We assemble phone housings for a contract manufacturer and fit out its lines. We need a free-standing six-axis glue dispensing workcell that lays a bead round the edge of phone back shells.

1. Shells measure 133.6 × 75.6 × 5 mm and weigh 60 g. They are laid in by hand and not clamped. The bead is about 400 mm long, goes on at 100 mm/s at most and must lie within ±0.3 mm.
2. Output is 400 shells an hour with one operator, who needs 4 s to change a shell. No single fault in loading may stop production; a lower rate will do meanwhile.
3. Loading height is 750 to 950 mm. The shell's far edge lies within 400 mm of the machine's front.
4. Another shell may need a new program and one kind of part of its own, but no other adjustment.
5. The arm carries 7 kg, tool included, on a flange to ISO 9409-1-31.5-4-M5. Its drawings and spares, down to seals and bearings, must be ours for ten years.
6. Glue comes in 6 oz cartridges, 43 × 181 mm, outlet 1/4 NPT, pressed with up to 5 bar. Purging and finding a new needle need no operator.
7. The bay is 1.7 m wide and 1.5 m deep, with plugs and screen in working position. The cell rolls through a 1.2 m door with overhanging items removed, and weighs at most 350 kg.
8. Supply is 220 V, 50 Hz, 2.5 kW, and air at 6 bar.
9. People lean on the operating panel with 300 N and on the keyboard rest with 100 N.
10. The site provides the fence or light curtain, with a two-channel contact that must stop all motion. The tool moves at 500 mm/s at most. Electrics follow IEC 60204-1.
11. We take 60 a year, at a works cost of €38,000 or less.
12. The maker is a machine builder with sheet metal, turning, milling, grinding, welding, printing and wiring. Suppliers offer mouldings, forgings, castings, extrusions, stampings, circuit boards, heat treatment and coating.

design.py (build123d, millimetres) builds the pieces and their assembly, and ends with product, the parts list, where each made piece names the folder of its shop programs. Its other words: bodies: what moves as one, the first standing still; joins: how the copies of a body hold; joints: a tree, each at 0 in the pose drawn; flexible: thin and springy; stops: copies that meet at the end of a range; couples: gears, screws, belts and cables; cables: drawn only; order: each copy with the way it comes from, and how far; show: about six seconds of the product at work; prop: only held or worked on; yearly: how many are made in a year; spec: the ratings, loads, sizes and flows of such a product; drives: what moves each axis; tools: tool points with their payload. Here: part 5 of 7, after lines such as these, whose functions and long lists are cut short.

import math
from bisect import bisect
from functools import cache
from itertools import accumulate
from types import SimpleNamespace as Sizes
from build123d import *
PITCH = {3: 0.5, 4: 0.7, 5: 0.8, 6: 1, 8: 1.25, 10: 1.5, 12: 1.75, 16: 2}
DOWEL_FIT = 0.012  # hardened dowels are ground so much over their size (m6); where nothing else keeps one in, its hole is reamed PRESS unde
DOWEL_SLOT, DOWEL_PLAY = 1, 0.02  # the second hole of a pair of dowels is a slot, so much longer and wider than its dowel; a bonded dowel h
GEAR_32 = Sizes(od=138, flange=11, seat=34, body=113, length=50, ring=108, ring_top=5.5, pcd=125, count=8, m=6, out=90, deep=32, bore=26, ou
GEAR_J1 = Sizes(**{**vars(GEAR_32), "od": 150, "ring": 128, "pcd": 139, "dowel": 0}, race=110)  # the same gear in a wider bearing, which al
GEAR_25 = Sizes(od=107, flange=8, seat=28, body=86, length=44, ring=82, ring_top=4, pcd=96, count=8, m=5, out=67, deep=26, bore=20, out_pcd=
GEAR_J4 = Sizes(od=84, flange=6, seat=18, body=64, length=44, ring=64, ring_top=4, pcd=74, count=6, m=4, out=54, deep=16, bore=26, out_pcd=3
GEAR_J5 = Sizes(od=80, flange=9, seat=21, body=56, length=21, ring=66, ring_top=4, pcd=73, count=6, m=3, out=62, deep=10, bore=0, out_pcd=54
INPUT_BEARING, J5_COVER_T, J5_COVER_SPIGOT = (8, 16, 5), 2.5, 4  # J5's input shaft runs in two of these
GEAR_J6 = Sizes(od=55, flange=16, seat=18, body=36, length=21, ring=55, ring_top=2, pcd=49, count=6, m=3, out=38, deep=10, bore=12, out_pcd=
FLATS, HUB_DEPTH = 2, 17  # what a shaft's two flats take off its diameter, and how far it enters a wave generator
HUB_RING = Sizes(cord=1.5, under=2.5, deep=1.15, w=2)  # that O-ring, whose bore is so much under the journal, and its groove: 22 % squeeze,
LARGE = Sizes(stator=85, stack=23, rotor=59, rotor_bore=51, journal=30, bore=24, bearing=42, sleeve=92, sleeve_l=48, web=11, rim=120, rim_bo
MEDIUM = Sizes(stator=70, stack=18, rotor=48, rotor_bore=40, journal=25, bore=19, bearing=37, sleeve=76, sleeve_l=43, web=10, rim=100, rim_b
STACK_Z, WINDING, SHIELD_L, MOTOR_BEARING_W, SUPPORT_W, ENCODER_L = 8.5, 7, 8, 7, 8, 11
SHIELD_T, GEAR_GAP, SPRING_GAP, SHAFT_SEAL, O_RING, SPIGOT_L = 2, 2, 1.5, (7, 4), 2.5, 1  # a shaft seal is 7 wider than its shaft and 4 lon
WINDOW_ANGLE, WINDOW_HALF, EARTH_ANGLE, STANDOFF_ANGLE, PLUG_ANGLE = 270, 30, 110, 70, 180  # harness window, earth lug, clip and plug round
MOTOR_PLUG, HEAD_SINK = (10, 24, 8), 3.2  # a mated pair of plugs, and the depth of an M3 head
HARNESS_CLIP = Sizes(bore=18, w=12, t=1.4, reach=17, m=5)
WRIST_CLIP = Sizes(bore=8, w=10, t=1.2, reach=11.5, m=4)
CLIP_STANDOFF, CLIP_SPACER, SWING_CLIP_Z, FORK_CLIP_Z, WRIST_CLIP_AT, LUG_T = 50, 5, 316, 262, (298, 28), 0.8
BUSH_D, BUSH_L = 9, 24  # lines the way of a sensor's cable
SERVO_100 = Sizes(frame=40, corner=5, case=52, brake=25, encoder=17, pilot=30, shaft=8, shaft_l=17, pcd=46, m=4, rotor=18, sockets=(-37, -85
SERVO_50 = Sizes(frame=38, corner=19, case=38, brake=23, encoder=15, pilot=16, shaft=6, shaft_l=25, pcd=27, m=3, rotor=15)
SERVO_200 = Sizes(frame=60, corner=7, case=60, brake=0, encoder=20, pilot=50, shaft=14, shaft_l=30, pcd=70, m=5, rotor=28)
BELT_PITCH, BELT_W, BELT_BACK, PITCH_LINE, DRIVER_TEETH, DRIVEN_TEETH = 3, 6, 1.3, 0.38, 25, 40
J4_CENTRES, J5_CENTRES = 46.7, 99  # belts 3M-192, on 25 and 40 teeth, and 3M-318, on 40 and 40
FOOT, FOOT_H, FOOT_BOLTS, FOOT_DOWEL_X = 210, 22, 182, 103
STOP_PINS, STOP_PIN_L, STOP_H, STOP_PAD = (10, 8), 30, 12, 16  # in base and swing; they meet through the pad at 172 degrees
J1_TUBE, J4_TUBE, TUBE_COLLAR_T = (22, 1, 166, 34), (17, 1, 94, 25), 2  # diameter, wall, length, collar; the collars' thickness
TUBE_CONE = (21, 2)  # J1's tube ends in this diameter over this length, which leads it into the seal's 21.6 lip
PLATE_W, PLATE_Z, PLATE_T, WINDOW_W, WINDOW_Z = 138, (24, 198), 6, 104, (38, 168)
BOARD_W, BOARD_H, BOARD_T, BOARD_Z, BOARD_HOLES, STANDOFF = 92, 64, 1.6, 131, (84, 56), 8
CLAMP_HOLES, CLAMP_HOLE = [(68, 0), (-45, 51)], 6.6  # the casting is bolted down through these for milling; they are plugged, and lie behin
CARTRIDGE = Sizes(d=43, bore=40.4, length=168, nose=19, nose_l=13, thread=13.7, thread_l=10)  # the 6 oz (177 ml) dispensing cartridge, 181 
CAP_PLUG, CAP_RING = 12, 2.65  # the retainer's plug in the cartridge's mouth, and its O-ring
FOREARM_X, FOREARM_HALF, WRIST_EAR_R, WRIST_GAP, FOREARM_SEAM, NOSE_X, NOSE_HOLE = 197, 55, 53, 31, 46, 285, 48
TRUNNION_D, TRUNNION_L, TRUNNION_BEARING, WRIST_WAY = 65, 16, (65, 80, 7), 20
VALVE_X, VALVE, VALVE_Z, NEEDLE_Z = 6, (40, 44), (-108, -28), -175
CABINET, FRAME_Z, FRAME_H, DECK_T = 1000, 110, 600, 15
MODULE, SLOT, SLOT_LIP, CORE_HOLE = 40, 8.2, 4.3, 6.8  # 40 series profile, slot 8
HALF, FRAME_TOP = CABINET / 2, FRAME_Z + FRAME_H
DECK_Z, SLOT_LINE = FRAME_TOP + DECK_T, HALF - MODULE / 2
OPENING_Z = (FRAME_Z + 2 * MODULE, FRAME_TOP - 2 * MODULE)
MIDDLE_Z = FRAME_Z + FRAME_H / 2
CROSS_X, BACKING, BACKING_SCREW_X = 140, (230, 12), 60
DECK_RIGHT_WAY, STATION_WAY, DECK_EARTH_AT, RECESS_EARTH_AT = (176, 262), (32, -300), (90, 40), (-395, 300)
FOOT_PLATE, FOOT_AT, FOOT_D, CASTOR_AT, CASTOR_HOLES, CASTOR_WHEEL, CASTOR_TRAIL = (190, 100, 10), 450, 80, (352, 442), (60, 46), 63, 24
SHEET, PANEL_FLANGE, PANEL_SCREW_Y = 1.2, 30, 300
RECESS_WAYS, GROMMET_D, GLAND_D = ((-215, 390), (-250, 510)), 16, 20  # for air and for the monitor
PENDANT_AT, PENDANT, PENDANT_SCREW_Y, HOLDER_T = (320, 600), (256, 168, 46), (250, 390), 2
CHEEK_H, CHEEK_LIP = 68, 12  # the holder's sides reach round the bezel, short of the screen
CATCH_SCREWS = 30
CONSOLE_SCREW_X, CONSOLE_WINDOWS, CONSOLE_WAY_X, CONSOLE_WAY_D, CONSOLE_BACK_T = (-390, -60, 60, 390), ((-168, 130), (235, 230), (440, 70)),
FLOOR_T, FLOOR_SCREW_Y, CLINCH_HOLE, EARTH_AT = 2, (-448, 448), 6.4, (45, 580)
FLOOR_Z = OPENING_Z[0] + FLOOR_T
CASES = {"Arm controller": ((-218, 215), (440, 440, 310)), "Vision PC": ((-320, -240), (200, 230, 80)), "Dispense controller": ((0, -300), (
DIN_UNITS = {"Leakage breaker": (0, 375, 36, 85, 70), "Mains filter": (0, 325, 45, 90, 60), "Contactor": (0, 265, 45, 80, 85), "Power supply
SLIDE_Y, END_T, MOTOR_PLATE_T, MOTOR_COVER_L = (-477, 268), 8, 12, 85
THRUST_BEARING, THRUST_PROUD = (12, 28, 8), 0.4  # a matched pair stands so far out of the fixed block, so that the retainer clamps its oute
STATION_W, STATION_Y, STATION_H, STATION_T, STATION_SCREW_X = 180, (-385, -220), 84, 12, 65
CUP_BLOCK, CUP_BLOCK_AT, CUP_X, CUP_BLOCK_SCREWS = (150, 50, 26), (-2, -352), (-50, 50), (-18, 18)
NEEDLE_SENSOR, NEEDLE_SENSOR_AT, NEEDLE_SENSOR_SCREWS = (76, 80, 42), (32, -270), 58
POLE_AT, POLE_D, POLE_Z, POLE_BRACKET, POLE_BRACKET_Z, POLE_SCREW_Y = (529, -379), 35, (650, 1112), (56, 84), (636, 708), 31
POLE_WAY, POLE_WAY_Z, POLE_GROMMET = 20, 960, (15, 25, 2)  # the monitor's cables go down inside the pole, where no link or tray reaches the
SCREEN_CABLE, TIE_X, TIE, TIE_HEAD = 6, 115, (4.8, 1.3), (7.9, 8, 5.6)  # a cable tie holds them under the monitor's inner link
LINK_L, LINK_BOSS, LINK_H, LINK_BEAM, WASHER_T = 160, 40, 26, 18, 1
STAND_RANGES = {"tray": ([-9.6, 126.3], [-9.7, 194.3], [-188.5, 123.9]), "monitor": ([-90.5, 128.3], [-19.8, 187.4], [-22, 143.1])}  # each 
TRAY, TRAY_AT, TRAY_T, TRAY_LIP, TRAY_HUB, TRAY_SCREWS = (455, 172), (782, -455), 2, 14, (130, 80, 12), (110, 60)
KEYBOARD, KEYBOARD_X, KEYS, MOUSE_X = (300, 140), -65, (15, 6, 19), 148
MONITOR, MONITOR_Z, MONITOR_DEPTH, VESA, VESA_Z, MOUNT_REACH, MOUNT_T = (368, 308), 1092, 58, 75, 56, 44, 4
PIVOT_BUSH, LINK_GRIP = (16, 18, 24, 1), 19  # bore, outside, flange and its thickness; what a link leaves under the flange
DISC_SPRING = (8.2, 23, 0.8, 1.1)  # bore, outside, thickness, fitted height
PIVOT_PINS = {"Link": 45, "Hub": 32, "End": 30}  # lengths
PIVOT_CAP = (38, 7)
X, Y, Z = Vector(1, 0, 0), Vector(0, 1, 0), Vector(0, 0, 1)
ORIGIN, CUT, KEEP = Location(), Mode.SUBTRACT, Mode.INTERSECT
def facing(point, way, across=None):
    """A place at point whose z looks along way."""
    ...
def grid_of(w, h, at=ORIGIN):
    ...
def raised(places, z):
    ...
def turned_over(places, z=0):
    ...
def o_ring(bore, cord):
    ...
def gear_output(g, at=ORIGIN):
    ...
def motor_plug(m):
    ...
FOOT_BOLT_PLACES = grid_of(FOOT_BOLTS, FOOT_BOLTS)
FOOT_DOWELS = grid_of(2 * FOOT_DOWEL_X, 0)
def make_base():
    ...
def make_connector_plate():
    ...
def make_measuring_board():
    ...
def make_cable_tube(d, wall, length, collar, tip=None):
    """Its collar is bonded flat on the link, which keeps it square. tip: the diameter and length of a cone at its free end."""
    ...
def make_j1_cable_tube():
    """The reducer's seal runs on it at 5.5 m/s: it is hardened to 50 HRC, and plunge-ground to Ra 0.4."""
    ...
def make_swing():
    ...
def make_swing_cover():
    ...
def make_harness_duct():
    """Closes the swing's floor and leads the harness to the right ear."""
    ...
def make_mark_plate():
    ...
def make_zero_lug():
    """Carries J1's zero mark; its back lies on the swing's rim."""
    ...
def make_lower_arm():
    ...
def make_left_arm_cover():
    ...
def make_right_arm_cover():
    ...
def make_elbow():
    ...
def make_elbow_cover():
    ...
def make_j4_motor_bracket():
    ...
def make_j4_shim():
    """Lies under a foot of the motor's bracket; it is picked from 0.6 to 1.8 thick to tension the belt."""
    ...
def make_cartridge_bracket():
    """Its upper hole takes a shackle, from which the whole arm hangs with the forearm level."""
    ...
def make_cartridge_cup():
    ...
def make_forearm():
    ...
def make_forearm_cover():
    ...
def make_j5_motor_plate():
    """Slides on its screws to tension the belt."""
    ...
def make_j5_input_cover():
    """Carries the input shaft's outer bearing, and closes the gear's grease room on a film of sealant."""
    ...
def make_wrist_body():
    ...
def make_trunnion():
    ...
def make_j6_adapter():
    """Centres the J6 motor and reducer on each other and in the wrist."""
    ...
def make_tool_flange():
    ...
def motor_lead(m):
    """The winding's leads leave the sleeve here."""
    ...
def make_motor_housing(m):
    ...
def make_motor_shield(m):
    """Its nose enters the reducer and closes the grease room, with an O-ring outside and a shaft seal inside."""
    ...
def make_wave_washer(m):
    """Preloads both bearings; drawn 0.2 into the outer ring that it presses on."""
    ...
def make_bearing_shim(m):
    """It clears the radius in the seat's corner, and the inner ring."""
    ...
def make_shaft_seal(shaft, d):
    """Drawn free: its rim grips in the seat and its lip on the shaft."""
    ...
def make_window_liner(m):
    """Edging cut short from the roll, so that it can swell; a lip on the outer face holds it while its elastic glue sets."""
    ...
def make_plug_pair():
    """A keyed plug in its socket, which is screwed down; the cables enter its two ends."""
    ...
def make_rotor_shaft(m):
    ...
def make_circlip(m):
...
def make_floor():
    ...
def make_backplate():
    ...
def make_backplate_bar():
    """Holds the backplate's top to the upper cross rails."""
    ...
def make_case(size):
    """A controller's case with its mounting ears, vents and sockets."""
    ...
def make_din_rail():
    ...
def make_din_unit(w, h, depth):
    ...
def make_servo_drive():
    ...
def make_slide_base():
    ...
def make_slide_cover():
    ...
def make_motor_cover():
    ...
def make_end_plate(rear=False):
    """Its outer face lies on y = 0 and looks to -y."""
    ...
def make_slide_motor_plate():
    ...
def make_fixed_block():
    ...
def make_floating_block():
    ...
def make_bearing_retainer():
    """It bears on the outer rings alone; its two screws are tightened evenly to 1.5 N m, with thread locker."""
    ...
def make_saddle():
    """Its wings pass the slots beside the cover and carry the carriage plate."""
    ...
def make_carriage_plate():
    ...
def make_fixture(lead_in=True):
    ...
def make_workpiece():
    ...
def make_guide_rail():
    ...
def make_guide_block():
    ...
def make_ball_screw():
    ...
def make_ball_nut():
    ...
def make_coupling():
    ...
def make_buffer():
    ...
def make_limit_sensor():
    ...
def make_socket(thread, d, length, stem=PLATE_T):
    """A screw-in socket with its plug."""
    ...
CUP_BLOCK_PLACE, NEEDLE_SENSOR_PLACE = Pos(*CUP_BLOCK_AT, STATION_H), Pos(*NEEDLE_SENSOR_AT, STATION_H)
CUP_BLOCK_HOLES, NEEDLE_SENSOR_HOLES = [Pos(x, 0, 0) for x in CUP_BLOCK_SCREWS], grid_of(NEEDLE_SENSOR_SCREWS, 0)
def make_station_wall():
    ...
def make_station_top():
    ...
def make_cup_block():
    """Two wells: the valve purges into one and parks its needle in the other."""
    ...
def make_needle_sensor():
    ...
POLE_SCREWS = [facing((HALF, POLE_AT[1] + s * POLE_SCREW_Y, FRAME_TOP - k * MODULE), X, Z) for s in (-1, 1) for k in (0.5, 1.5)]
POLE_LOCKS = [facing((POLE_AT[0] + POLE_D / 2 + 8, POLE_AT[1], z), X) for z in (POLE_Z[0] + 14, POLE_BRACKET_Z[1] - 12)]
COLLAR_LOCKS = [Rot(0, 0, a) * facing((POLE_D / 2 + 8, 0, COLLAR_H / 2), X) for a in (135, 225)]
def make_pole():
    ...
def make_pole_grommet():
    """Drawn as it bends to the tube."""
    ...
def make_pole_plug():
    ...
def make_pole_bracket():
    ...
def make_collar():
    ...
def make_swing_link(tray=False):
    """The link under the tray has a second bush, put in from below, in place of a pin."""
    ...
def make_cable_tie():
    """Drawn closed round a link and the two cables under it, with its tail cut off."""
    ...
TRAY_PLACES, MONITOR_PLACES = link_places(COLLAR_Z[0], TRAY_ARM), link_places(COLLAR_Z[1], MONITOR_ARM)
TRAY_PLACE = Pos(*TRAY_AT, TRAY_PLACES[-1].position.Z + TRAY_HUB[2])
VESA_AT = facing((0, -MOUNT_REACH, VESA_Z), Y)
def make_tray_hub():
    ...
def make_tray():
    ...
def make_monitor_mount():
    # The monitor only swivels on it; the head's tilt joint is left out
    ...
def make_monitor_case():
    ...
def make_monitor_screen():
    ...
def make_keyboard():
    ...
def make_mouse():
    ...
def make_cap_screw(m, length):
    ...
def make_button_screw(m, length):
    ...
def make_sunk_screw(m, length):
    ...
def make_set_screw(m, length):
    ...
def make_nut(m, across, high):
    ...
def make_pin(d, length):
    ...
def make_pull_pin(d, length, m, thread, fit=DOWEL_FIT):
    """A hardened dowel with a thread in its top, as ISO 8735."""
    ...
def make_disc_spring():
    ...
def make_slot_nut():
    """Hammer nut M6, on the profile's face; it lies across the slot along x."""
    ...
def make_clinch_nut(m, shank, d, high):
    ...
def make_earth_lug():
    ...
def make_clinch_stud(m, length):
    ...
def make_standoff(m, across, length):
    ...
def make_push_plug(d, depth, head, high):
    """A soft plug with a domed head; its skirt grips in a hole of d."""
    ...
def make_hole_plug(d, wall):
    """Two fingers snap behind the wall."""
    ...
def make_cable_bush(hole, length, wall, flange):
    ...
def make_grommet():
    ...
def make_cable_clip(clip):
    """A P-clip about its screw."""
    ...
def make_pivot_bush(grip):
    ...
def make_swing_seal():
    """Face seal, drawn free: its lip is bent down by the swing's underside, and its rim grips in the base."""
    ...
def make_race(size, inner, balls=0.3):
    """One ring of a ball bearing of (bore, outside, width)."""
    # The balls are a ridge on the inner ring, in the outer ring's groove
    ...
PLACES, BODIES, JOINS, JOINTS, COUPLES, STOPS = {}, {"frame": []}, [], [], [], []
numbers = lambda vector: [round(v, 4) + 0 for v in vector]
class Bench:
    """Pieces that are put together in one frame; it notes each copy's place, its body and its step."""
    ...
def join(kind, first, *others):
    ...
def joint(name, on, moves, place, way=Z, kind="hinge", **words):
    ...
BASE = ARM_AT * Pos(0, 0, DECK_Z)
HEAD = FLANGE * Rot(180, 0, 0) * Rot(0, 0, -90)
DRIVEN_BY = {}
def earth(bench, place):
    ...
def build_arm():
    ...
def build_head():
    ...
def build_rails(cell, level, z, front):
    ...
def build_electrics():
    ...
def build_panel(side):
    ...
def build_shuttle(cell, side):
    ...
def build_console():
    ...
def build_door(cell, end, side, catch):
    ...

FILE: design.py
def build_stand(cell):
    cell.slot_nuts(POLE_SCREWS)
    bracket = cell.put("Pole bracket", way=X, travel=30)
    cell.screw("Screw M6x20", POLE_SCREWS, 9)
    join("glue", bracket, *cell.screw("Pole bush", turned_over([Pos(*POLE_AT, POLE_BRACKET_Z[0])]), travel=30))
    pole = cell.put("Pole", Pos(*POLE_AT), travel=120)
    cell.screw("Set screw M8x8", POLE_LOCKS)
    for name, places, pieces in (("tray", TRAY_PLACES, ("Swing link", "Tray link", "Tray hub")), ("monitor", MONITOR_PLACES, ("Swing link", "Swing link", "Monitor mount"))):
        benches = [Bench(f"{name} arm {k}", ORIGIN, body) for k, body in enumerate(("frame", name + " inner link", name + " outer link", name))]
        links, pivots = [bench.put(piece, at) for bench, piece, at in zip(benches, ("Collar", *pieces), places)], []
        for k, (at, piece) in enumerate(zip(places[1:], pieces)):  # pins and bushes are pressed in at the bench
            kind, grip = {"Tray hub": ("Hub", LINK_GRIP), "Monitor mount": ("End", MOUNT_T)}.get(piece, ("Link", LINK_GRIP))
            # The tray's pivot is upside down: the thin hub holds the pin, and the link has the long bush
            bush, pinned, bushed = (turned_over([at], -WASHER_T)[0], k + 1, k) if kind == "Hub" else (at, k, k + 1)
            join("press", links[pinned], *benches[pinned].screw(kind + " pin", [bush], grip - PIVOT_PINS[kind], 60))
            join("press", links[bushed], *benches[bushed].screw("End bush" if kind == "End" else "Link bush", [bush], travel=30))
            pivots.append((kind, grip, bush, benches[pinned].body))
        cell.take(benches[0], Z, 420)
        cell.screw("Set screw M8x8", [places[0] * p for p in COLLAR_LOCKS])
        for at, bench, link, (kind, grip, bush, pinned), swings in zip(places[1:], benches[1:], links[1:], pivots, STAND_RANGES[name]):
            washer = cell.put("Pivot washer", at * Pos(0, 0, -WASHER_T), travel=30)
            cell.take(bench, Z, 30)
            # The spring presses the pivot on its washer with 600 N. That holds 10.8 N m, five times what the monitor asks of its mount; elsewhere pin and long bush carry the rest
            cell.screw("Disc spring", [bush], grip + PIVOT_BUSH[3], 30, pinned)
            cell.screw("Button screw M8x12", [bush], grip + PIVOT_BUSH[3] + DISC_SPRING[3], 30, pinned)
            if kind == "Link":
                join("press", link, *cell.screw("Pivot cap", [at], LINK_H, 20, bench.body))
            joint(bench.body, cell.body, bench.body, at, range=swings, holds_by=[washer, link])
            cell.body = bench.body
        if name == "tray":
            tray = cell.put("Tray", TRAY_PLACE, travel=30)
            cell.screw("Button screw M4x10", grid_of(*TRAY_SCREWS, at), TRAY_HUB[2] + TRAY_T)
            for piece, x in (("Keyboard", KEYBOARD_X), ("Mouse", MOUSE_X)):
                join("rests", cell.put(piece, TRAY_PLACE * Pos(x, 0, TRAY_T), travel=40), tray)
        else:
            cell.unit(["Monitor", "Monitor screen"], at, -Y, 40)
            cell.screw("Screw M4x10", grid_of(VESA, VESA, at * VESA_AT), MOUNT_T, 30)
            join("tie", cell.put("Cable tie", places[1] * Pos(TIE_X, 0, 0), body=benches[1].body, in_place="tied"), links[1])
        cell.body = "frame"
    join("snap", pole, cell.put("Pole grommet", Pos(*POLE_AT), Y, 20))
    join("press", pole, cell.put("Pole plug", Pos(*POLE_AT, POLE_Z[1]), travel=30))


def build_cell():
    cell = Bench("cell")
    cell.put("Post", [Pos(sx * (HALF - MODULE), sy * SLOT_LINE, FRAME_Z) for sx, sy in CORNERS])
    build_rails(cell, "lower", FRAME_Z + MODULE, "Front rail")
    under = FRAME_Z - FOOT_PLATE[2]
    for sx, sy in CORNERS:
        below = lambda points: turned_over([Pos(sx * x, sy * y, FRAME_Z) for x, y in points])
        cell.slot_nuts(below([FOOT_PLATE_NUT]))
        cell.put("Foot plate", Pos(0, 0, FRAME_Z - FOOT_PLATE[2] / 2) * Rot(90 - 90 * sy, 90 - 90 * sx, 0), -Z, 30)
        cell.screw("Screw M8x25", below(POST_CORES[-2:]), FOOT_PLATE[2])
        cell.screw("Screw M6x20", below([FOOT_PLATE_NUT]), FOOT_PLATE[2])
        at, wheel = Pos(sx * CASTOR_AT[0], sy * CASTOR_AT[1], under) * Rot(0, 0, 90 - 90 * sy), f"castor {sx} {sy}"
        cell.unit(["Castor fork", ("Castor wheel", wheel)], at, -Z, 30)
        cell.screw("Screw M6x12", turned_over(grid_of(*CASTOR_HOLES, at)), 3, 20)
        joint(wheel, "frame", wheel, at * CASTOR_AXLE)
        foot = Bench(f"foot {sx} {sy}", Pos(sx * FOOT_AT, sy * FOOT_AT, 0))
        foot.put("Levelling foot")
        foot.put("Nut M16", Pos(0, 0, under - 8), travel=60)
        cell.take(foot, -Z, 50)
    cell.slot_nuts(flat(FLOOR_NUTS, OPENING_Z[0]))
    cell.take(build_electrics(), Z, 560)
    cell.screw("Screw M6x12", flat(FLOOR_NUTS, FLOOR_Z), travel=12)
    build_rails(cell, "upper", FRAME_TOP - MODULE, "Console rail")
    bar = Bench("backplate bar")
    join("press", bar.put("Backplate bar"), *bar.screw("Clinch nut M5", turned_over(BAR_SCREWS, -2 * FLOOR_T)))
    cell.slot_nuts(BAR_NUTS)
    cell.take(bar, [10 * Y, -50 * Z, 600 * Y])
    cell.screw("Screw M6x12", BAR_NUTS, FLOOR_T, 20)
    cell.screw("Screw M5x8", BAR_SCREWS, travel=500)
    for side in (-1, 1):
        panel = build_panel(side)
        screws = [panel.frame * p for p in PANEL_SCREWS]
        cell.slot_nuts(screws, 90)
        cell.take(panel, X * side, 140)
        for place in screws:
            behind_cases = side < 0 and place.position.Z < MIDDLE_Z
            cell.screw("Screw M6x12", [place], SHEET, 380 if behind_cases else 40, then=[-100 * side * X, math.copysign(400, place.position.Y) * Y])
    catches = {}
    for end in (-1, 1):
        at = facing((0, end * (HALF - MODULE), FRAME_TOP - 1.5 * MODULE), -Y * end, X * end)
        cell.slot_nuts(grid_of(CATCH_SCREWS, 0, at), 90)
        catches[end] = cell.put("Door catch", at, -Y * end, 50)
        cell.screw("Screw M6x14", grid_of(CATCH_SCREWS, 0, at), 4, 20)
    cell.slot_nuts(CLAMP_NUTS, 90)
    cell.put("Cable clamp", way=-Y, travel=50)
    cell.screw("Screw M6x14", CLAMP_NUTS, 4, 30)

    deck = Bench("deck", Pos(0, 0, DECK_Z))
    plate = deck.put("Deck")
    deck.put("Backing plate", ARM_AT * Pos(0, 0, -DECK_T - BACKING[1]), -Z, 30)
    deck.screw("Screw M6x20", BACKING_SCREWS, -6.5)
    join("press", plate, *deck.screw("Dowel 8x20", [ARM_AT * p for p in FOOT_DOWELS], -12), *deck.screw("Dowel 6x16", DECK_DOWELS, -10))
    for piece, points in (("Left deck bush", LEFT_WAYS), ("Right deck bush", [DECK_RIGHT_WAY]), ("Large bush", [STATION_WAY])):
        join("glue", plate, *deck.screw(piece, turned_over(flat(points, -DECK_T))))
    earth(deck, DECK_EARTH)
    cell.slot_nuts(flat(DECK_NUTS, FRAME_TOP))
    cell.slot_nuts(flat(DECK_REAR_NUTS, FRAME_TOP), 90)
    cell.take(deck, Z, 60)
    cell.screw("Screw M8x20", flat(POST_CORES, DECK_Z), -8.5)
    cell.screw("Screw M6x20", flat(DECK_NUTS + DECK_REAR_NUTS, DECK_Z), -6.5)
    for side in (-1, 1):
        build_shuttle(cell, side)

    cell.frame = deck.frame
    cell.put("Station wall", [Pos(0, p.position.Y, 0) for p in STATION_SCREWS[:2]], travel=30)
    top = Bench("station top", cell.frame)
    join("glue", top.put("Station top"), *top.screw("Large bush", [facing((*STATION_WAY, STATION_H - BUSH_L), -Z)]))
    cell.take(top, Z, 30)
    cell.screw("Screw M6x90", STATION_SCREWS, STATION_H - 6.5, 110)
    for piece, at, places, grip, screw in (("Cup block", CUP_BLOCK_PLACE, CUP_BLOCK_HOLES, CUP_BLOCK[2] - 6, "Screw M5x30"), ("Needle sensor", NEEDLE_SENSOR_PLACE, NEEDLE_SENSOR_HOLES, NEEDLE_SENSOR[2] - 12, "Screw M5x40")):
        cell.put(piece, at, travel=30)
        cell.screw(screw, [at * p for p in places], grip)

    cell.frame = ORIGIN
    cell.take(build_arm(), Z, 200)
    for place in FOOT_BOLT_PLACES:
        cell.screw("Screw M12x50", [BASE * place], FOOT_H, 130, then=[math.copysign(500, place.position.X) * X + 150 * Y])
    cell.take(build_head(), -Z, 20)
    cell.screw("Screw M5x12", [HEAD * p for p in ADAPTER_SCREWS], -5.5, 40, "flange")
    cell.take(build_console(), -Y, 40)
    cell.screw("Screw M6x50", turned_over(CONSOLE_SCREWS), MODULE, 60, then=[-90 * Z, -400 * Y])
    build_stand(cell)
    cell.slot_nuts(PENDANT_HOLDER_SCREWS, 90)
    holder = cell.put("Pendant holder", way=X, travel=30)
    cell.screw("Button screw M6x12", PENDANT_HOLDER_SCREWS, HOLDER_T)
    join("rests", cell.unit(["Pendant", "Pendant screen", "Pendant grip", "Pendant stop"], PENDANT_PLACE, [(CHEEK_H + 10) * Z, 80 * X])[0], holder)
    for end, side in CORNERS:
        build_door(cell, end, side, catches[end])
    return cell


CELL = build_cell()


def copies(name, piece):
    return [place * piece for place in PLACES[name]]


if __name__ == "__main__":
    assembly = Compound(children=[
        *copies("Post", make_post()),  # Post
        *copies("Side rail", make_side_rail()),  # Side rail
        *copies("Front rail", make_front_rail()),  # Front rail
        *copies("Console rail", make_front_rail(console=True)),  # Console rail
        *copies("Deck", make_deck()),  # Deck
        *copies("Backing plate", make_backing_plate()),  # Backing plate
        *copies("Foot plate", make_foot_plate()),  # Foot plate
        *copies("Backplate bar", make_backplate_bar()),  # Backplate bar
        *copies("Floor", make_floor()),  # Floor
        *copies("Backplate", make_backplate()),  # Backplate
        *copies("Left panel", make_side_panel()),  # Left panel
        *copies("Right panel", make_side_panel(right=True)),  # Right panel
        *copies("Recess", make_recess()),  # Recess
        *copies("Door", make_door()),  # Door
        *copies("Notched door", make_door(notch=True)),  # Notched door
        *copies("Pendant holder", make_pendant_holder()),  # Pendant holder
        *copies("Console hood", make_console_hood()),  # Console hood
        *copies("Console back", make_console_back()),  # Console back
        *copies("Console end", make_console_end()),  # Console end
        *copies("Base", make_base()),  # Base
        *copies("Connector plate", make_connector_plate()),  # Connector plate
        *copies("Measuring board", make_measuring_board()),  # Measuring board
        *copies("J1 cable tube", make_j1_cable_tube()),  # J1 cable tube
        *copies("Swing", make_swing()),  # Swing
        *copies("Swing cover", make_swing_cover()),  # Swing cover
        *copies("Harness duct", make_harness_duct()),  # Harness duct
        *copies("Mark plate", make_mark_plate()),  # Mark plate
        *copies("Zero lug", make_zero_lug()),  # Zero lug
        *copies("Lower arm", make_lower_arm()),  # Lower arm
        *copies("Left arm cover", make_left_arm_cover()),  # Left arm cover
        *copies("Right arm cover", make_right_arm_cover()),  # Right arm cover
        *copies("Elbow housing", make_elbow()),  # Elbow housing
        *copies("Elbow cover", make_elbow_cover()),  # Elbow cover
        *copies("J4 motor bracket", make_j4_motor_bracket()),  # J4 motor bracket
        *copies("J4 shim", make_j4_shim()),  # J4 shim
        *copies("J4 cable tube", make_cable_tube(*J4_TUBE)),  # J4 cable tube
        *copies("Forearm", make_forearm()),  # Forearm
        *copies("Forearm cover", make_forearm_cover()),  # Forearm cover
        *copies("J5 motor plate", make_j5_motor_plate()),  # J5 motor plate
        *copies("J5 input cover", make_j5_input_cover()),  # J5 input cover
        *copies("Wrist body", make_wrist_body()),  # Wrist body
        *copies("Trunnion", make_trunnion()),  # Trunnion
        *copies("J6 adapter", make_j6_adapter()),  # J6 adapter
        *copies("Tool flange", make_tool_flange()),  # Tool flange
        *copies("Large motor housing", make_motor_housing(LARGE)),  # Large motor housing
        *copies("Large motor shield", make_motor_shield(LARGE)),  # Large motor shield
        *copies("Large rotor shaft", make_rotor_shaft(LARGE)),  # Large rotor shaft
        *copies("Medium motor housing", make_motor_housing(MEDIUM)),  # Medium motor housing
        *copies("Medium motor shield", make_motor_shield(MEDIUM)),  # Medium motor shield
        *copies("Medium rotor shaft", make_rotor_shaft(MEDIUM)),  # Medium rotor shaft
        *copies("Cartridge bracket", make_cartridge_bracket()),  # Cartridge bracket
        *copies("Cartridge cup", make_cartridge_cup()),  # Cartridge cup
        *copies("Tool adapter", make_tool_adapter()),  # Tool adapter
        *copies("Head plate", make_head_plate()),  # Head plate
        *copies("Camera arm", make_camera_arm()),  # Camera arm
        *copies("Light arm", make_light_arm()),  # Light arm
        *copies("Slide base", make_slide_base()),  # Slide base
        *copies("Slide cover", make_slide_cover()),  # Slide cover
        *copies("Motor cover", make_motor_cover()),  # Motor cover
        *copies("Front plate", make_end_plate()),  # Front plate
        *copies("Rear plate", make_end_plate(rear=True)),  # Rear plate
        *copies("Slide motor plate", make_slide_motor_plate()),  # Slide motor plate
        *copies("Fixed block", make_fixed_block()),  # Fixed block
        *copies("Floating block", make_floating_block()),  # Floating block
        *copies("Bearing retainer", make_bearing_retainer()),  # Bearing retainer
        *copies("Saddle", make_saddle()),  # Saddle
        *copies("Carriage plate", make_carriage_plate()),  # Carriage plate
        *copies("Fixture", make_fixture()),  # Fixture
        *copies("Station wall", make_station_wall()),  # Station wall
        *copies("Station top", make_station_top()),  # Station top
        *copies("Cup block", make_cup_block()),  # Cup block
        *copies("Pole", make_pole()),  # Pole
        *copies("Pole bracket", make_pole_bracket()),  # Pole bracket
        *copies("Collar", make_collar()),  # Collar
        *copies("Swing link", make_swing_link()),  # Swing link
        *copies("Tray link", make_swing_link(tray=True)),  # Tray link
        *copies("Tray hub", make_tray_hub()),  # Tray hub
        *copies("Tray", make_tray()),  # Tray
        *copies("Monitor mount", make_monitor_mount()),  # Monitor mount
        *copies("J1 reducer housing", make_gear_housing(GEAR_J1)),  # J1 reducer housing
        *copies("J1 reducer output", make_gear_output(GEAR_J1)),  # J1 reducer output
        *copies("J1 reducer wave generator", make_wave_generator(GEAR_J1)),  # J1 reducer wave generator
        *copies("J1 reducer seal", make_shaft_seal(J1_TUBE[0], GEAR_J1.shaft + 2)),  # J1 reducer seal
        *copies("Reducer 32 housing", make_gear_housing(GEAR_32)),  # Reducer 32 housing
        *copies("Reducer 32 output", make_gear_output(GEAR_32)),  # Reducer 32 output
        *copies("Reducer 32 wave generator", make_wave_generator(GEAR_32)),  # Reducer 32 wave generator
        *copies("Reducer 25 housing", make_gear_housing(GEAR_25)),  # Reducer 25 housing
        *copies("Reducer 25 output", make_gear_output(GEAR_25)),  # Reducer 25 output
        *copies("Reducer 25 wave generator", make_wave_generator(GEAR_25)),  # Reducer 25 wave generator
        *copies("J4 reducer housing", make_gear_housing(GEAR_J4)),  # J4 reducer housing
        *copies("J4 reducer output", make_gear_output(GEAR_J4)),  # J4 reducer output
        *copies("J4 reducer wave generator", make_j4_input()),  # J4 reducer wave generator
        *copies("J5 reducer housing", make_gear_housing(GEAR_J5)),  # J5 reducer housing
        *copies("J5 reducer output", make_gear_output(GEAR_J5)),  # J5 reducer output

        *copies("J5 reducer wave generator", make_j5_input()),  # J5 reducer wave generator
        *copies("J5 reducer bearing inner ring", make_race(INPUT_BEARING, True)),  # J5 reducer bearing inner ring
        *copies("J5 reducer bearing outer ring", make_race(INPUT_BEARING, False)),  # J5 reducer bearing outer ring
        *copies("J6 reducer housing", make_gear_housing(GEAR_J6)),  # J6 reducer housing
        *copies("J6 reducer output", make_gear_output(GEAR_J6)),  # J6 reducer output
        *copies("J6 reducer wave generator", make_wave_generator(GEAR_J6)),  # J6 reducer wave generator
        *copies("Large stator", make_stator(LARGE)),  # Large stator
        *copies("Large rotor", make_ring(LARGE.rotor_bore, LARGE.rotor, STACK_Z, STACK_Z + LARGE.stack)),  # Large rotor
        *copies("Medium stator", make_stator(MEDIUM)),  # Medium stator
        *copies("Medium rotor", make_ring(MEDIUM.rotor_bore, MEDIUM.rotor, STACK_Z, STACK_Z + MEDIUM.stack)),  # Medium rotor
        *copies("Large brake", make_brake_body(LARGE)),  # Large brake
        *copies("Large brake disc", make_brake_disc(LARGE)),  # Large brake disc
        *copies("Medium brake", make_brake_body(MEDIUM)),  # Medium brake
        *copies("Medium brake disc", make_brake_disc(MEDIUM)),  # Medium brake disc
        *copies("Large encoder", make_encoder_head(LARGE)),  # Large encoder
        *copies("Large encoder ring", make_encoder_ring(LARGE)),  # Large encoder ring
        *copies("Medium encoder", make_encoder_head(MEDIUM)),  # Medium encoder
        *copies("Medium encoder ring", make_encoder_ring(MEDIUM)),  # Medium encoder ring
        *copies("Servo 100 stator", make_servo_stator(SERVO_100)),  # Servo 100 stator
        *copies("Servo 100 rotor", make_servo_rotor(SERVO_100)),  # Servo 100 rotor
        *copies("Servo 100 brake", make_servo_brake(SERVO_100)),  # Servo 100 brake
        *copies("Servo 100 encoder", make_servo_encoder(SERVO_100)),  # Servo 100 encoder
        *copies("Servo 50 stator", make_servo_stator(SERVO_50)),  # Servo 50 stator
        *copies("Servo 50 rotor", make_servo_rotor(SERVO_50)),  # Servo 50 rotor
        *copies("Servo 50 brake", make_servo_brake(SERVO_50)),  # Servo 50 brake
        *copies("Servo 50 encoder", make_servo_encoder(SERVO_50)),  # Servo 50 encoder
        *copies("Servo 200 stator", make_servo_stator(SERVO_200)),  # Servo 200 stator
        *copies("Servo 200 rotor", make_servo_rotor(SERVO_200)),  # Servo 200 rotor
        *copies("Servo 200 encoder", make_servo_encoder(SERVO_200)),  # Servo 200 encoder
        *copies("Motor pulley", make_pulley(DRIVER_TEETH)),  # Motor pulley
        *copies("J5 pulley", make_pulley(DRIVEN_TEETH)),  # J5 pulley
        *copies("J4 pulley", make_j4_pulley()),  # J4 pulley
        *copies("J4 belt", make_belt(J4_CENTRES, DRIVER_TEETH)),  # J4 belt
        *copies("J5 belt", make_belt(J5_CENTRES, DRIVEN_TEETH)),  # J5 belt
        *copies("Swing seal", make_swing_seal()),  # Swing seal
        *copies("Stop pad", make_ring(STOP_PINS[0] - 0.2, STOP_PAD, 0, STOP_H)),  # Stop pad
        *copies("Large shaft seal", make_shaft_seal(LARGE.journal, LARGE.journal + SHAFT_SEAL[0])),  # Large shaft seal
        *copies("Large O-ring", o_ring(LARGE.gear.wave, O_RING)),  # Large O-ring
        *copies("Large hub O-ring", o_ring(LARGE.journal - HUB_RING.under, HUB_RING.cord)),  # Large hub O-ring
        *copies("Large bearing shim", make_bearing_shim(LARGE)),  # Large bearing shim
        *copies("Large wave washer", make_wave_washer(LARGE)),  # Large wave washer
        *copies("Large circlip", make_circlip(LARGE)),  # Large circlip
        *copies("Large window liner", make_window_liner(LARGE)),  # Large window liner
        *copies("Medium shaft seal", make_shaft_seal(MEDIUM.journal, MEDIUM.journal + SHAFT_SEAL[0])),  # Medium shaft seal
        *copies("Medium O-ring", o_ring(MEDIUM.gear.wave, O_RING)),  # Medium O-ring
        *copies("Medium hub O-ring", o_ring(MEDIUM.journal - HUB_RING.under, HUB_RING.cord)),  # Medium hub O-ring
        *copies("Medium bearing shim", make_bearing_shim(MEDIUM)),  # Medium bearing shim
        *copies("Medium wave washer", make_wave_washer(MEDIUM)),  # Medium wave washer
        *copies("Medium circlip", make_circlip(MEDIUM)),  # Medium circlip
        *copies("Medium window liner", make_window_liner(MEDIUM)),  # Medium window liner
        *copies("Nose plug", make_hole_plug(NOSE_HOLE, 9)),  # Nose plug
        *copies("Clamp hole plug", make_push_plug(CLAMP_HOLE, 5, 9, 1.2)),  # Clamp hole plug
        *copies("Cable bush", make_cable_bush(CONSOLE_WAY_D, MODULE, 1, 20)),  # Cable bush
        *copies("Large bush", make_cable_bush(BUSH_D, BUSH_L, 0.4, BUSH_D + 0.8)),  # Large bush
        *copies("J1 tube bush", make_cable_bush(J1_TUBE[0] - 2 * J1_TUBE[1], 8, 0.5, TUBE_CONE[0])),  # J1 tube bush
        *copies("J4 tube bush", make_cable_bush(J4_TUBE[0] - 2 * J4_TUBE[1], 8, 0.5, J4_TUBE[0] - 0.5)),  # J4 tube bush
        *copies("Left deck bush", make_cable_bush(13, DECK_T, 1, 17)),  # Left deck bush
        *copies("Right deck bush", make_cable_bush(20, DECK_T, 1, 23)),  # Right deck bush
        *copies("Grommet", make_grommet()),  # Grommet
        *copies("Cable clamp", make_cable_clamp()),  # Cable clamp
        *copies("Cable gland", make_cable_gland()),  # Cable gland
        *copies("Gland nut", make_nut(GLAND_D, 26, 5)),  # Gland nut
        *copies("Guard socket", make_socket(12, 15, 22, 8)),  # Guard socket
        *copies("Guard socket nut", make_nut(12, 15, 4)),  # Guard socket nut
        *copies("Edge trim", make_edge_trim()),  # Edge trim
        *copies("Harness clip", make_cable_clip(HARNESS_CLIP)),  # Harness clip
        *copies("Wrist clip", make_cable_clip(WRIST_CLIP)),  # Wrist clip
        *copies("Plug pair", make_plug_pair()),  # Plug pair
        *copies("Spacer", make_ring(5.3, 10, 0, CLIP_SPACER)),  # Spacer
        *copies("Clip standoff", make_standoff(5, 8, CLIP_STANDOFF)),  # Clip standoff
        *copies("Link bush", make_pivot_bush(LINK_GRIP)),  # Link bush
        *copies("End bush", make_pivot_bush(MOUNT_T)),  # End bush
        *copies("Link pin", make_pull_pin(PIVOT_BUSH[0], PIVOT_PINS["Link"], 8, 14)),  # Link pin
        *copies("Hub pin", make_pull_pin(PIVOT_BUSH[0], PIVOT_PINS["Hub"], 8, 14)),  # Hub pin
        *copies("End pin", make_pull_pin(PIVOT_BUSH[0], PIVOT_PINS["End"], 8, 14)),  # End pin
        *copies("Socket nut", make_nut(32, 36, 5)),  # Socket nut
        *copies("Rear plug", make_hole_plug(34, END_T + 0.2)),  # Rear plug
        *copies("Power socket", make_socket(32, 42, 60, 14)),  # Power socket
        *copies("Signal socket", make_socket(16, 24, 50)),  # Signal socket
        *copies("Air inlet", make_socket(8, 13, 24)),  # Air inlet
        *copies("Brake release button", make_socket(12, 15, 8)),  # Brake release button
        *copies("User socket", make_socket(12, 15, 22)),  # User socket
        *copies("Air outlet", make_socket(8, 11, 14)),  # Air outlet
        *copies("Motor plug", make_socket(12, 15, 46)),  # Motor plug
        *copies("Encoder plug", make_socket(12, 15, 46)),  # Encoder plug
        *copies("Standoff", make_standoff(3, 5.5, STANDOFF)),  # Standoff
        *copies("Retainer", make_retainer()),  # Retainer
        *copies("Retainer plug", make_retainer_plug()),  # Retainer plug
        *copies("Air coupler", make_air_coupler()),  # Air coupler
        *copies("Cartridge", make_cartridge()),  # Cartridge
        *copies("Retainer O-ring", o_ring(CAP_GROOVE, CAP_RING)),  # Retainer O-ring
        *copies("Cartridge fitting", make_hose_fitting(CARTRIDGE.thread, CARTRIDGE.thread_l, 14, 26, 6)),  # Cartridge fitting
        *copies("Valve body", make_valve_body()),  # Valve body
        *copies("Valve knob", make_valve_knob()),  # Valve knob
        *copies("Valve nozzle", make_valve_nozzle()),  # Valve nozzle
        *copies("Glue fitting", make_hose_fitting(8, 6, 12, 16, 6)),  # Glue fitting
        *copies("Pilot fitting", make_hose_fitting(5, 4, 8, 14, 4)),  # Pilot fitting
        *copies("Focus stage", make_focus_stage()),  # Focus stage
        *copies("Focus slide", make_focus_slide()),  # Focus slide
        *copies("Camera", make_camera()),  # Camera
        *copies("Lens", make_lens()),  # Lens
        *copies("Ring light", make_ring_light()),  # Ring light
        *copies("Guide rail", make_guide_rail()),  # Guide rail
        *copies("Guide block", make_guide_block()),  # Guide block
        *copies("Ball screw", make_ball_screw()),  # Ball screw
        *copies("Ball nut", make_ball_nut()),  # Ball nut
        *copies("Lock nut", make_nut(12, 15, 8)),  # Lock nut
        *copies("Coupling", make_coupling()),  # Coupling
        *copies("Buffer", make_buffer()),  # Buffer
        *copies("Limit sensor", make_limit_sensor()),  # Limit sensor
        *copies("Workpiece", make_workpiece()),  # Workpiece
        *copies("Needle sensor", make_needle_sensor()),  # Needle sensor
        *copies("Levelling foot", make_levelling_foot()),  # Levelling foot
        *copies("Castor fork", make_castor_fork()),  # Castor fork
        *copies("Castor wheel", make_castor_wheel()),  # Castor wheel
        *copies("Frame leaf", make_frame_leaf()),  # Frame leaf
        *copies("Door leaf", make_door_leaf()),  # Door leaf
        *copies("Door pull", make_door_pull()),  # Door pull
        *copies("Door catch", make_door_catch()),  # Door catch
        *copies("Fan", make_fan()),  # Fan
        *copies("Mains inlet", make_mains_inlet()),  # Mains inlet
        *copies("Air set", make_air_set()),  # Air set
        *copies("Y fitting", make_y_fitting()),  # Y fitting
        *copies("Isolator", make_switch_body(64, 10, square=True)),  # Isolator
        *copies("Isolator knob", make_isolator_knob()),  # Isolator knob
        *copies("Button body", make_switch_body(29, 11)),  # Button body
        *copies("Black button", make_button_cap(24, 11, 17)),  # Black button
        *copies("Green button", make_button_cap(24, 11, 17)),  # Green button
        *copies("Red button", make_button_cap(24, 11, 17)),  # Red button
        *copies("Stop button body", make_switch_body(32, 12)),  # Stop button body
        *copies("Stop button", make_button_cap(34, 12, 25)),  # Stop button
        *copies("Ring nut", make_ring(22, 29, 0, 6)),  # Ring nut
        *copies("Pendant", make_pendant_body()),  # Pendant
        *copies("Pendant screen", make_pendant_screen()),  # Pendant screen
        *copies("Pendant grip", make_pendant_grip()),  # Pendant grip
        *copies("Pendant stop", make_pendant_stop()),  # Pendant stop
        *copies("Monitor", make_monitor_case()),  # Monitor
        *copies("Monitor screen", make_monitor_screen()),  # Monitor screen
        *copies("Keyboard", make_keyboard()),  # Keyboard
        *copies("Mouse", make_mouse()),  # Mouse
        *copies("Pole plug", make_pole_plug()),  # Pole plug
        *copies("Pole grommet", make_pole_grommet()),  # Pole grommet
        *copies("Pole bush", make_cable_bush(POLE_WAY, 15, 1, 23)),  # Pole bush
        *copies("Cable tie", make_cable_tie()),  # Cable tie
        *copies("Pivot cap", make_push_plug(PIVOT_BUSH[2] + 1, 4, *PIVOT_CAP)),  # Pivot cap
        *copies("Pivot washer", make_ring(PIVOT_BUSH[0] + 0.5, 36, 0, WASHER_T)),  # Pivot washer
        *copies("Disc spring", make_disc_spring()),  # Disc spring
        *copies("Arm controller", make_case(CASES["Arm controller"][1])),  # Arm controller
        *copies("Vision PC", make_case(CASES["Vision PC"][1])),  # Vision PC
        *copies("Dispense controller", make_case(CASES["Dispense controller"][1])),  # Dispense controller
        *copies("Servo drive", make_servo_drive()),  # Servo drive
        *copies("DIN rail", make_din_rail()),  # DIN rail
        *copies("Leakage breaker", make_din_unit(*DIN_UNITS["Leakage breaker"][2:])),  # Leakage breaker
        *copies("Branch breaker", make_din_unit(*DIN_UNITS["Branch breaker"][2:])),  # Branch breaker
        *copies("Drive breaker", make_din_unit(*DIN_UNITS["Drive breaker"][2:])),  # Drive breaker
        *copies("Mains filter", make_din_unit(*DIN_UNITS["Mains filter"][2:])),  # Mains filter
        *copies("Contactor", make_din_unit(*DIN_UNITS["Contactor"][2:])),  # Contactor
        *copies("Second contactor", make_din_unit(*DIN_UNITS["Second contactor"][2:])),  # Second contactor
        *copies("Power supply", make_din_unit(*DIN_UNITS["Power supply"][2:])),  # Power supply
        *copies("Fuse block", make_din_unit(*DIN_UNITS["Fuse block"][2:])),  # Fuse block
        *copies("Terminal strip", make_din_unit(*DIN_UNITS["Terminal strip"][2:])),  # Terminal strip
        *copies("PLC", make_din_unit(*DIN_UNITS["PLC"][2:])),  # PLC
        *copies("Safety relay", make_din_unit(*DIN_UNITS["Safety relay"][2:])),  # Safety relay
        *copies("Guard relay", make_din_unit(*DIN_UNITS["Guard relay"][2:])),  # Guard relay
        *copies("Solenoid valve", make_din_unit(*DIN_UNITS["Solenoid valve"][2:])),  # Solenoid valve
        *copies("Slot nut", make_slot_nut()),  # Slot nut
        *copies("Clinch nut M6", make_clinch_nut(6, 8.7, 11, 4)),  # Clinch nut M6
        *copies("Clinch stud", make_clinch_stud(4, 10)),  # Clinch stud
        *copies("Washer M6", make_ring(6.4, 12, 0, 1.6)),  # Washer M6
        *copies("Clinch nut M5", make_clinch_nut(5, CLINCH_HOLE, 8.7, 2)),  # Clinch nut M5
        *copies("Earth lug", make_earth_lug()),  # Earth lug
        *copies("Nut M4", make_nut(4, 7, 3.2)),  # Nut M4
        *copies("Nut M5", make_nut(5, 8, 4.7)),  # Nut M5
        *copies("Nut M6", make_nut(6, 10, 5.2)),  # Nut M6
        *copies("Nut M16", make_nut(16, 24, 8)),  # Nut M16
        *copies("Large motor bearing inner ring", make_race((LARGE.journal, LARGE.bearing, MOTOR_BEARING_W), True)),  # Large motor bearing inner ring
        *copies("Large motor bearing outer ring", make_race((LARGE.journal, LARGE.bearing, MOTOR_BEARING_W), False)),  # Large motor bearing outer ring
        *copies("Medium motor bearing inner ring", make_race((MEDIUM.journal, MEDIUM.bearing, MOTOR_BEARING_W), True)),  # Medium motor bearing inner ring
        *copies("Medium motor bearing outer ring", make_race((MEDIUM.journal, MEDIUM.bearing, MOTOR_BEARING_W), False)),  # Medium motor bearing outer ring
        *copies("Large support bearing inner ring", make_race((LARGE.rim, LARGE.support, SUPPORT_W), True)),  # Large support bearing inner ring
        *copies("Large support bearing outer ring", make_race((LARGE.rim, LARGE.support, SUPPORT_W), False)),  # Large support bearing outer ring
        *copies("Medium support bearing inner ring", make_race((MEDIUM.rim, MEDIUM.support, SUPPORT_W), True)),  # Medium support bearing inner ring
        *copies("Medium support bearing outer ring", make_race((MEDIUM.rim, MEDIUM.support, SUPPORT_W), False)),  # Medium support bearing outer ring
        *copies("Wrist bearing inner ring", make_race(TRUNNION_BEARING, True)),  # Wrist bearing inner ring
        *copies("Wrist bearing outer ring", make_race(TRUNNION_BEARING, False)),  # Wrist bearing outer ring
        *copies("Input bearing inner ring", make_race(INPUT_BEARING, True)),  # Input bearing inner ring
        *copies("Input bearing outer ring", make_race(INPUT_BEARING, False)),  # Input bearing outer ring
        *copies("Thrust bearing inner ring", make_race(THRUST_BEARING, True)),  # Thrust bearing inner ring
        *copies("Thrust bearing outer ring", make_race(THRUST_BEARING, False)),  # Thrust bearing outer ring
        *copies("End bearing inner ring", make_race((10, 26, 8), True, balls=0)),  # End bearing inner ring
        *copies("End bearing outer ring", make_race((10, 26, 8), False, balls=0)),  # End bearing outer ring
        *copies("Button screw M4x10", make_button_screw(4, 10)),  # Button screw M4x10
        *copies("Button screw M5x8", make_button_screw(5, 8)),  # Button screw M5x8
        *copies("Button screw M5x10", make_button_screw(5, 10)),  # Button screw M5x10
        *copies("Button screw M6x12", make_button_screw(6, 12)),  # Button screw M6x12
        *copies("Button screw M8x12", make_button_screw(8, 12)),  # Button screw M8x12
        *copies("Button screw M8x20", make_button_screw(8, 20)),  # Button screw M8x20
        *copies("Dowel 5x14", make_pin(5, 14)),  # Dowel 5x14
        *copies("Dowel 5x20", make_pull_pin(5, 20, 3, 6, -DOWEL_PLAY)),  # Dowel 5x20
        *copies("Dowel 6x16", make_pin(6, 16)),  # Dowel 6x16
        *copies("Dowel 6x20", make_pull_pin(6, 20, 4, 6, -DOWEL_PLAY)),  # Dowel 6x20
        *copies("Dowel 8x20", make_pin(8, 20)),  # Dowel 8x20
        *copies("Dowel 4x14", make_pin(4, 14)),  # Dowel 4x14
        *copies("Base stop pin", make_pin(STOP_PINS[0] + DOWEL_FIT, STOP_PIN_L)),  # Base stop pin
        *copies("Swing stop pin", make_pin(STOP_PINS[1] + DOWEL_FIT, STOP_PIN_L)),  # Swing stop pin
        *copies("Screw M3x6", make_cap_screw(3, 6)),  # Screw M3x6
        *copies("Screw M3x10", make_cap_screw(3, 10)),  # Screw M3x10
        *copies("Screw M3x12", make_cap_screw(3, 12)),  # Screw M3x12
        *copies("Screw M3x16", make_cap_screw(3, 16)),  # Screw M3x16
        *copies("Screw M3x20", make_cap_screw(3, 20)),  # Screw M3x20
        *copies("Screw M3x25", make_cap_screw(3, 25)),  # Screw M3x25
        *copies("Screw M3x30", make_cap_screw(3, 30)),  # Screw M3x30
        *copies("Screw M3x60", make_cap_screw(3, 60)),  # Screw M3x60
        *copies("Screw M4x8", make_cap_screw(4, 8)),  # Screw M4x8
        *copies("Screw M4x10", make_cap_screw(4, 10)),  # Screw M4x10
        *copies("Screw M4x12", make_cap_screw(4, 12)),  # Screw M4x12
        *copies("Screw M4x16", make_cap_screw(4, 16)),  # Screw M4x16
        *copies("Screw M4x20", make_cap_screw(4, 20)),  # Screw M4x20
        *copies("Screw M4x30", make_cap_screw(4, 30)),  # Screw M4x30
        *copies("Screw M4x100", make_cap_screw(4, 100)),  # Screw M4x100
        *copies("Screw M5x8", make_cap_screw(5, 8)),  # Screw M5x8
        *copies("Screw M5x10", make_cap_screw(5, 10)),  # Screw M5x10
        *copies("Screw M5x12", make_cap_screw(5, 12)),  # Screw M5x12
        *copies("Screw M5x16", make_cap_screw(5, 16)),  # Screw M5x16
        *copies("Screw M5x20", make_cap_screw(5, 20)),  # Screw M5x20
        *copies("Screw M5x30", make_cap_screw(5, 30)),  # Screw M5x30
        *copies("Screw M5x40", make_cap_screw(5, 40)),  # Screw M5x40
        *copies("Screw M6x8", make_cap_screw(6, 8)),  # Screw M6x8
        *copies("Screw M6x12", make_cap_screw(6, 12)),  # Screw M6x12
        *copies("Screw M6x14", make_cap_screw(6, 14)),  # Screw M6x14
        *copies("Screw M6x16", make_cap_screw(6, 16)),  # Screw M6x16
        *copies("Screw M6x20", make_cap_screw(6, 20)),  # Screw M6x20
        *copies("Screw M6x25", make_cap_screw(6, 25)),  # Screw M6x25
        *copies("Screw M6x50", make_cap_screw(6, 50)),  # Screw M6x50
        *copies("Screw M6x90", make_cap_screw(6, 90)),  # Screw M6x90
        *copies("Screw M8x20", make_cap_screw(8, 20)),  # Screw M8x20
        *copies("Screw M8x25", make_cap_screw(8, 25)),  # Screw M8x25
        *copies("Screw M12x50", make_cap_screw(12, 50)),  # Screw M12x50
        *copies("Set screw M3x3", make_set_screw(3, 3)),  # Set screw M3x3
        *copies("Set screw M3x4", make_set_screw(3, 4)),  # Set screw M3x4
        *copies("Set screw M3x6", make_set_screw(3, 6)),  # Set screw M3x6
        *copies("Set screw M4x6", make_set_screw(4, 6)),  # Set screw M4x6
        *copies("Set screw M4x8", make_set_screw(4, 8)),  # Set screw M4x8
        *copies("Set screw M4x10", make_set_screw(4, 10)),  # Set screw M4x10
        *copies("Set screw M8x8", make_set_screw(8, 8)),  # Set screw M8x8
        *copies("Sunk screw M6x16", make_sunk_screw(6, 16)),  # Sunk screw M6x16
    ])


# ================================================================ product
ALUMINIUM, PROFILE, CASTING, STAINLESS = "aluminium 6061-T6", "aluminium 6063-T6", "aluminium A356", "stainless steel 304"
STEEL, SHAFT_STEEL, SHEET_STEEL, GALVANISED, HARD_STAINLESS = "mild steel S235", "steel C45", "steel DC01", "galvanised steel DX51D", "stainless steel 420"
SILVER, DARK, WHITE, GREY, BLUE, BLACK = "anodised aluminium", "black anodised aluminium", "#ecebe8 paint", "#d2d2d2 paint", "#2f7fe0 paint", "#2e2e2e paint"
RED, MODULE_GREY = "#c0241e plastic", "#d5d5d0 plastic"
REDUCER_32 = "strain wave reducer, high-torque unit 32 with crossed roller bearing and seal, 100 to 1, 178 N m"
REDUCER_J1 = "strain wave reducer, high-torque unit 32 with wide crossed roller bearing for 580 N m of tilt and seals, 100 to 1, 178 N m"
REDUCER_25 = "strain wave reducer, high-torque unit 25 with crossed roller bearing and seal, 100 to 1, 87 N m"
REDUCER_J4 = "strain wave reducer, hollow-shaft unit 17 with crossed roller bearing and seal, 50 to 1, 16 N m"
REDUCER_J5 = "strain wave reducer, flat unit 17 with crossed roller bearing, seal and input shaft, 80 to 1, 15 N m, 29 at peak"
REDUCER_J6 = "strain wave reducer, flat unit 14 with crossed roller bearing and seal, 80 to 1, 5.4 N m, 7.7 on average, 15 at peak"
MOTOR_LARGE, MOTOR_MEDIUM = "frameless servo motor 85 x 23, 220 V 750 W, 2.4 N m, 5000 rpm", "frameless servo motor 70 x 18, 220 V 400 W, 1.25 N m, 5000 rpm"
BRAKE_LARGE, BRAKE_MEDIUM = "spring-applied servo brake 3 N m, 24 V 12 W, bore 30", "spring-applied servo brake 1.5 N m, 24 V 8 W, bore 25"
ENCODER_LARGE, ENCODER_MEDIUM = "absolute hollow encoder 58, 19 bit, 5 V", "absolute hollow encoder 46, 19 bit, 5 V"
MOTOR_100 = "AC servo motor 40, tapped flange, 220 V 100 W, 0.32 N m, 6000 rpm at most, with 24 V brake and absolute encoder"
MOTOR_50 = "AC servo motor 38, tapped flange, 220 V 50 W, 0.16 N m, 8000 rpm at most, with oil seal, 24 V brake and absolute encoder"
MOTOR_200 = "AC servo motor 60, tapped flange, 220 V 200 W, 0.64 N m, 3000 rpm, with 17 bit encoder"
GUIDE, BALL_SCREW = "profile rail 15 x 460 with two sealed blocks", "ball screw 16 x 10, C7, with flanged nut and machined ends"
VALVE_NAME, RETAINER = "suck-back dispensing valve with Luer lock needle", "screw-in cartridge retainer 6 oz with swivelling plug and air coupler, 0.7 MPa"
STAGE = "dovetail focusing stage 30 x 54, 12 mm of travel by a self-locking screw"
CASTOR, HINGE = "swivel castor 63 with plate and brake, 150 kg", "hinge 50 x 50 for slot 8 profile"
ISOLATOR, BUTTON, STOP_BUTTON = "main switch, 2 poles, 250 V 25 A, 22 mm mount", "push button 22 mm, 24 V 3 A", "emergency stop switch 22 mm, 2 NC, 24 V 3 A"
PENDANT_NAME, MONITOR_NAME = "teach pendant with stop button, 24 V", "monitor 17 inch, 220 V 20 W, VESA 75"
CONTACTOR, BREAKER = "contactor 230 V 12 A with mirror contact, coil 24 V, IP20, rail clip", "circuit breaker C6, 230 V 6 A, phase and neutral, IP20, rail clip"


def made(folder, material, finish):
    return {"folder": folder, "material": material, "finish": finish}


def bought(name, material, finish, grams, tapped_holes=None):
    return {"bought": name, "material": material, "finish": finish, "grams": grams, **({"threads": tapped_holes} if tapped_holes else {})}


def threads(places, d, depth, pitch=None, male=False):
    return [{"male": male, "d": d, "pitch": pitch or PITCH[d], "from": numbers(p.position), "to": numbers((p * Pos(0, 0, -depth)).position)} for p in places]


def stud(d, pitch=None, length=PLATE_T):
    return threads([ORIGIN], d, length, pitch, male=True)


def gear_threads(g):
    return threads(gear_output(g), g.out_m, g.out_thread)


def hub_threads(g):
    wall = (g.hub - g.shaft + FLATS) / 2
    return threads(raised(hub_screws(g), wall), g.set_screw[0], wall)


def in_valve(x, z):
    return numbers((HEAD * VALVE_AT * Pos(x, 0, VALVE_Z[0] + z)).position)


def drive(name, rated, peak, speed, brake=True):
    return {"joint": name, "by": DRIVEN_BY[name], "rated": rated, "peak": peak, "speed": speed, "brake": brake}


# ---------------------------------------------------------------- cables and hoses
# 220 V, 11 A: inlet and fuse, isolator, leakage breaker, filter, terminal strip, in 1.5 mm2. From there: arm controller 7 A; through the 6 A branch breaker
#   and in 0.75 mm2, PC and monitor 0.5 A, dispense controller 0.1 A and power supply 0.7 A; through the 6 A drive breaker and two contactors, two shuttle drives of 1.2 A.
#   All terminals are finger-safe. Earth runs in each of these cables; wires of their own bond backplate, deck, both panels, the four doors and the links of the arm.
# 24 V, 5 A from the power supply, through the fuse block: safety circuit and dump valve 2 A, PLC with solenoid valve 2 A, two fans 1 A, sensors and buttons 1 A.
# 24 V, 3 A from the arm controller: six brakes, each on a pair in its motor's cable, and the measuring board, which gives the encoders 5 V and their backup.
# 48 V, 25 W by PoE+ from the vision PC: one screened Ethernet cable, by the two user sockets, to the camera, which feeds and switches the ring light.
# J1 to J6: the controller's six drives, through the power socket, in screened cables of thin-wall ETFE cores: J1 and J2 (4 A, peak 10) 0.75 mm2,
#   J3 (2.4 A, peak 6) 0.5 mm2, J4 to J6 (peaks of 2, 2 and 1.5 A) 0.25 mm2. Each encoder has a pair of its own to its drive, by measuring board and signal socket.
# Shuttles: one drive each (peak 4 A), with a motor and an encoder cable; home and limit sensors, needle finder and buttons go to the PLC.
# Stop: both channels of the console's and the pendant's button open the safety relay, and those of the guard socket the guard relay. Their contacts lie in series:
#   either relay opens the arm's stop input and both drives' torque-off inputs, and drops both contactors and the air. The contactors' mirror contacts lie in the reset loop.
# Air, set to 0.4 to 0.5 MPa: air set and Y fitting, then solenoid valve to the dispensing valve, and dispense controller to the cartridge.
# The arm's harness is made on the bench, in a braided sleeve, and ends in a plug at each motor and encoder; the plugs pass its tubes and windows one at a time.
CABLES = []
POWER, SIGNAL, HOSE, EARTH = "black rubber", "#c8c8c8 plastic", "clear", "#7fb82a plastic"


def cable(d, finish, *legs):
    """Each leg is (body, frame, points); the corners between them are rounded."""
    points = [(body, (frame * Pos(p)).position) for body, frame, leg in legs for p in leg]
    runs = [b - a for (_, a), (_, b) in zip(points, points[1:])]
    through = [(*points[0], runs[0])]
    for k, ((body, p), u, v) in enumerate(zip(points[1:], runs, runs[1:]), 1):
        reach = min(4 * d * math.tan(math.radians(u.get_angle(v)) / 2) + 1, u.length * (0.9 if k == 1 else 0.48), v.length * (0.9 if k == len(runs) - 1 else 0.48))
        through += [(body, p - u.normalized() * reach, u), (body, p + v.normalized() * reach, v)]
    through.append((*points[-1], runs[-1]))
    CABLES.append({"d": d, "finish": finish, "through": [[body, numbers(p), numbers(way.normalized())] for body, p, way in through]})


def polar(r, angle):
    return r * math.cos(math.radians(angle)), r * math.sin(math.radians(angle))


# The arm's harness, in the order in which its lines lie side by side
LINES = {"j6": 3.5, "j5": 3.5, "j4": 3.5, "encoders": 4.5, "j3": 5, "j2": 5.5, "earth": 3, "camera": 5.5, "valve air": 3.2, "cartridge air": 3.2}
PAST_J4 = ("j6", "j5", "encoders", "earth", "camera", "valve air", "cartridge air")


def in_ribbon(line, lines=tuple(LINES)):
    """How far a line lies from the middle, where the harness lies flat."""
    return sum(LINES[n] for n in lines[: lines.index(line)]) + (LINES[line] - sum(LINES[n] for n in lines)) / 2


def in_bundle(line, bore, lines=tuple(LINES)):
    """Where a line lies in a tube or clip, round the earth wire."""
    ring = tuple(n for n in lines if n != "earth")
    return polar((bore - LINES[line]) / 2 - 0.1, 360 * in_ribbon(line, ring) / sum(LINES[n] for n in ring)) if line in ring else (0, 0)


def through_web(m, line, outside, inside):
    """A line in a motor's window, in the motor's frame."""
    x, y = polar(m.pcd / 2, WINDOW_ANGLE + math.degrees(2 * in_ribbon(line) / m.pcd))
    return [(x, y, outside), (x, y, inside)]


def winding_end(m, line):
    """From the motor's plug through the window and into the sleeve."""
    z, low = motor_lead(m).position.Z, -m.web - 12
    return [*plug_end(motor_plug(m), -1)[::-1], (*polar(m.pcd / 2 - 2, 235), low), *through_web(m, line, low, z - 12), (0, -m.pcd / 2, z), (0, -m.stator / 2 + 1, z)]


def plug_end(place, side, out=8):
    """A point before one end of a pair of plugs, and that end."""
    return [tuple((place * Pos(0, side * (MOTOR_PLUG[1] / 2 + y), MOTOR_PLUG[2] / 2 + z)).position) for y, z in ((out, 1), (0, 0))]


def lug_end(place, out=14):
    """A point before an earth lug's barrel, and the barrel's mouth."""
    return [tuple((place * Pos(0, y, 2.6)).position) for y in (16 + out, 16)]


def coil(x, y, z, r, turns, pitch):
    """The corners of a spiral stretch that runs along x."""
    return [(x + k * pitch / 4, *(a + b for a, b in zip((y, z), polar(r * math.sqrt(2), 135 - 90 * k)))) for k in range(4 * turns)]
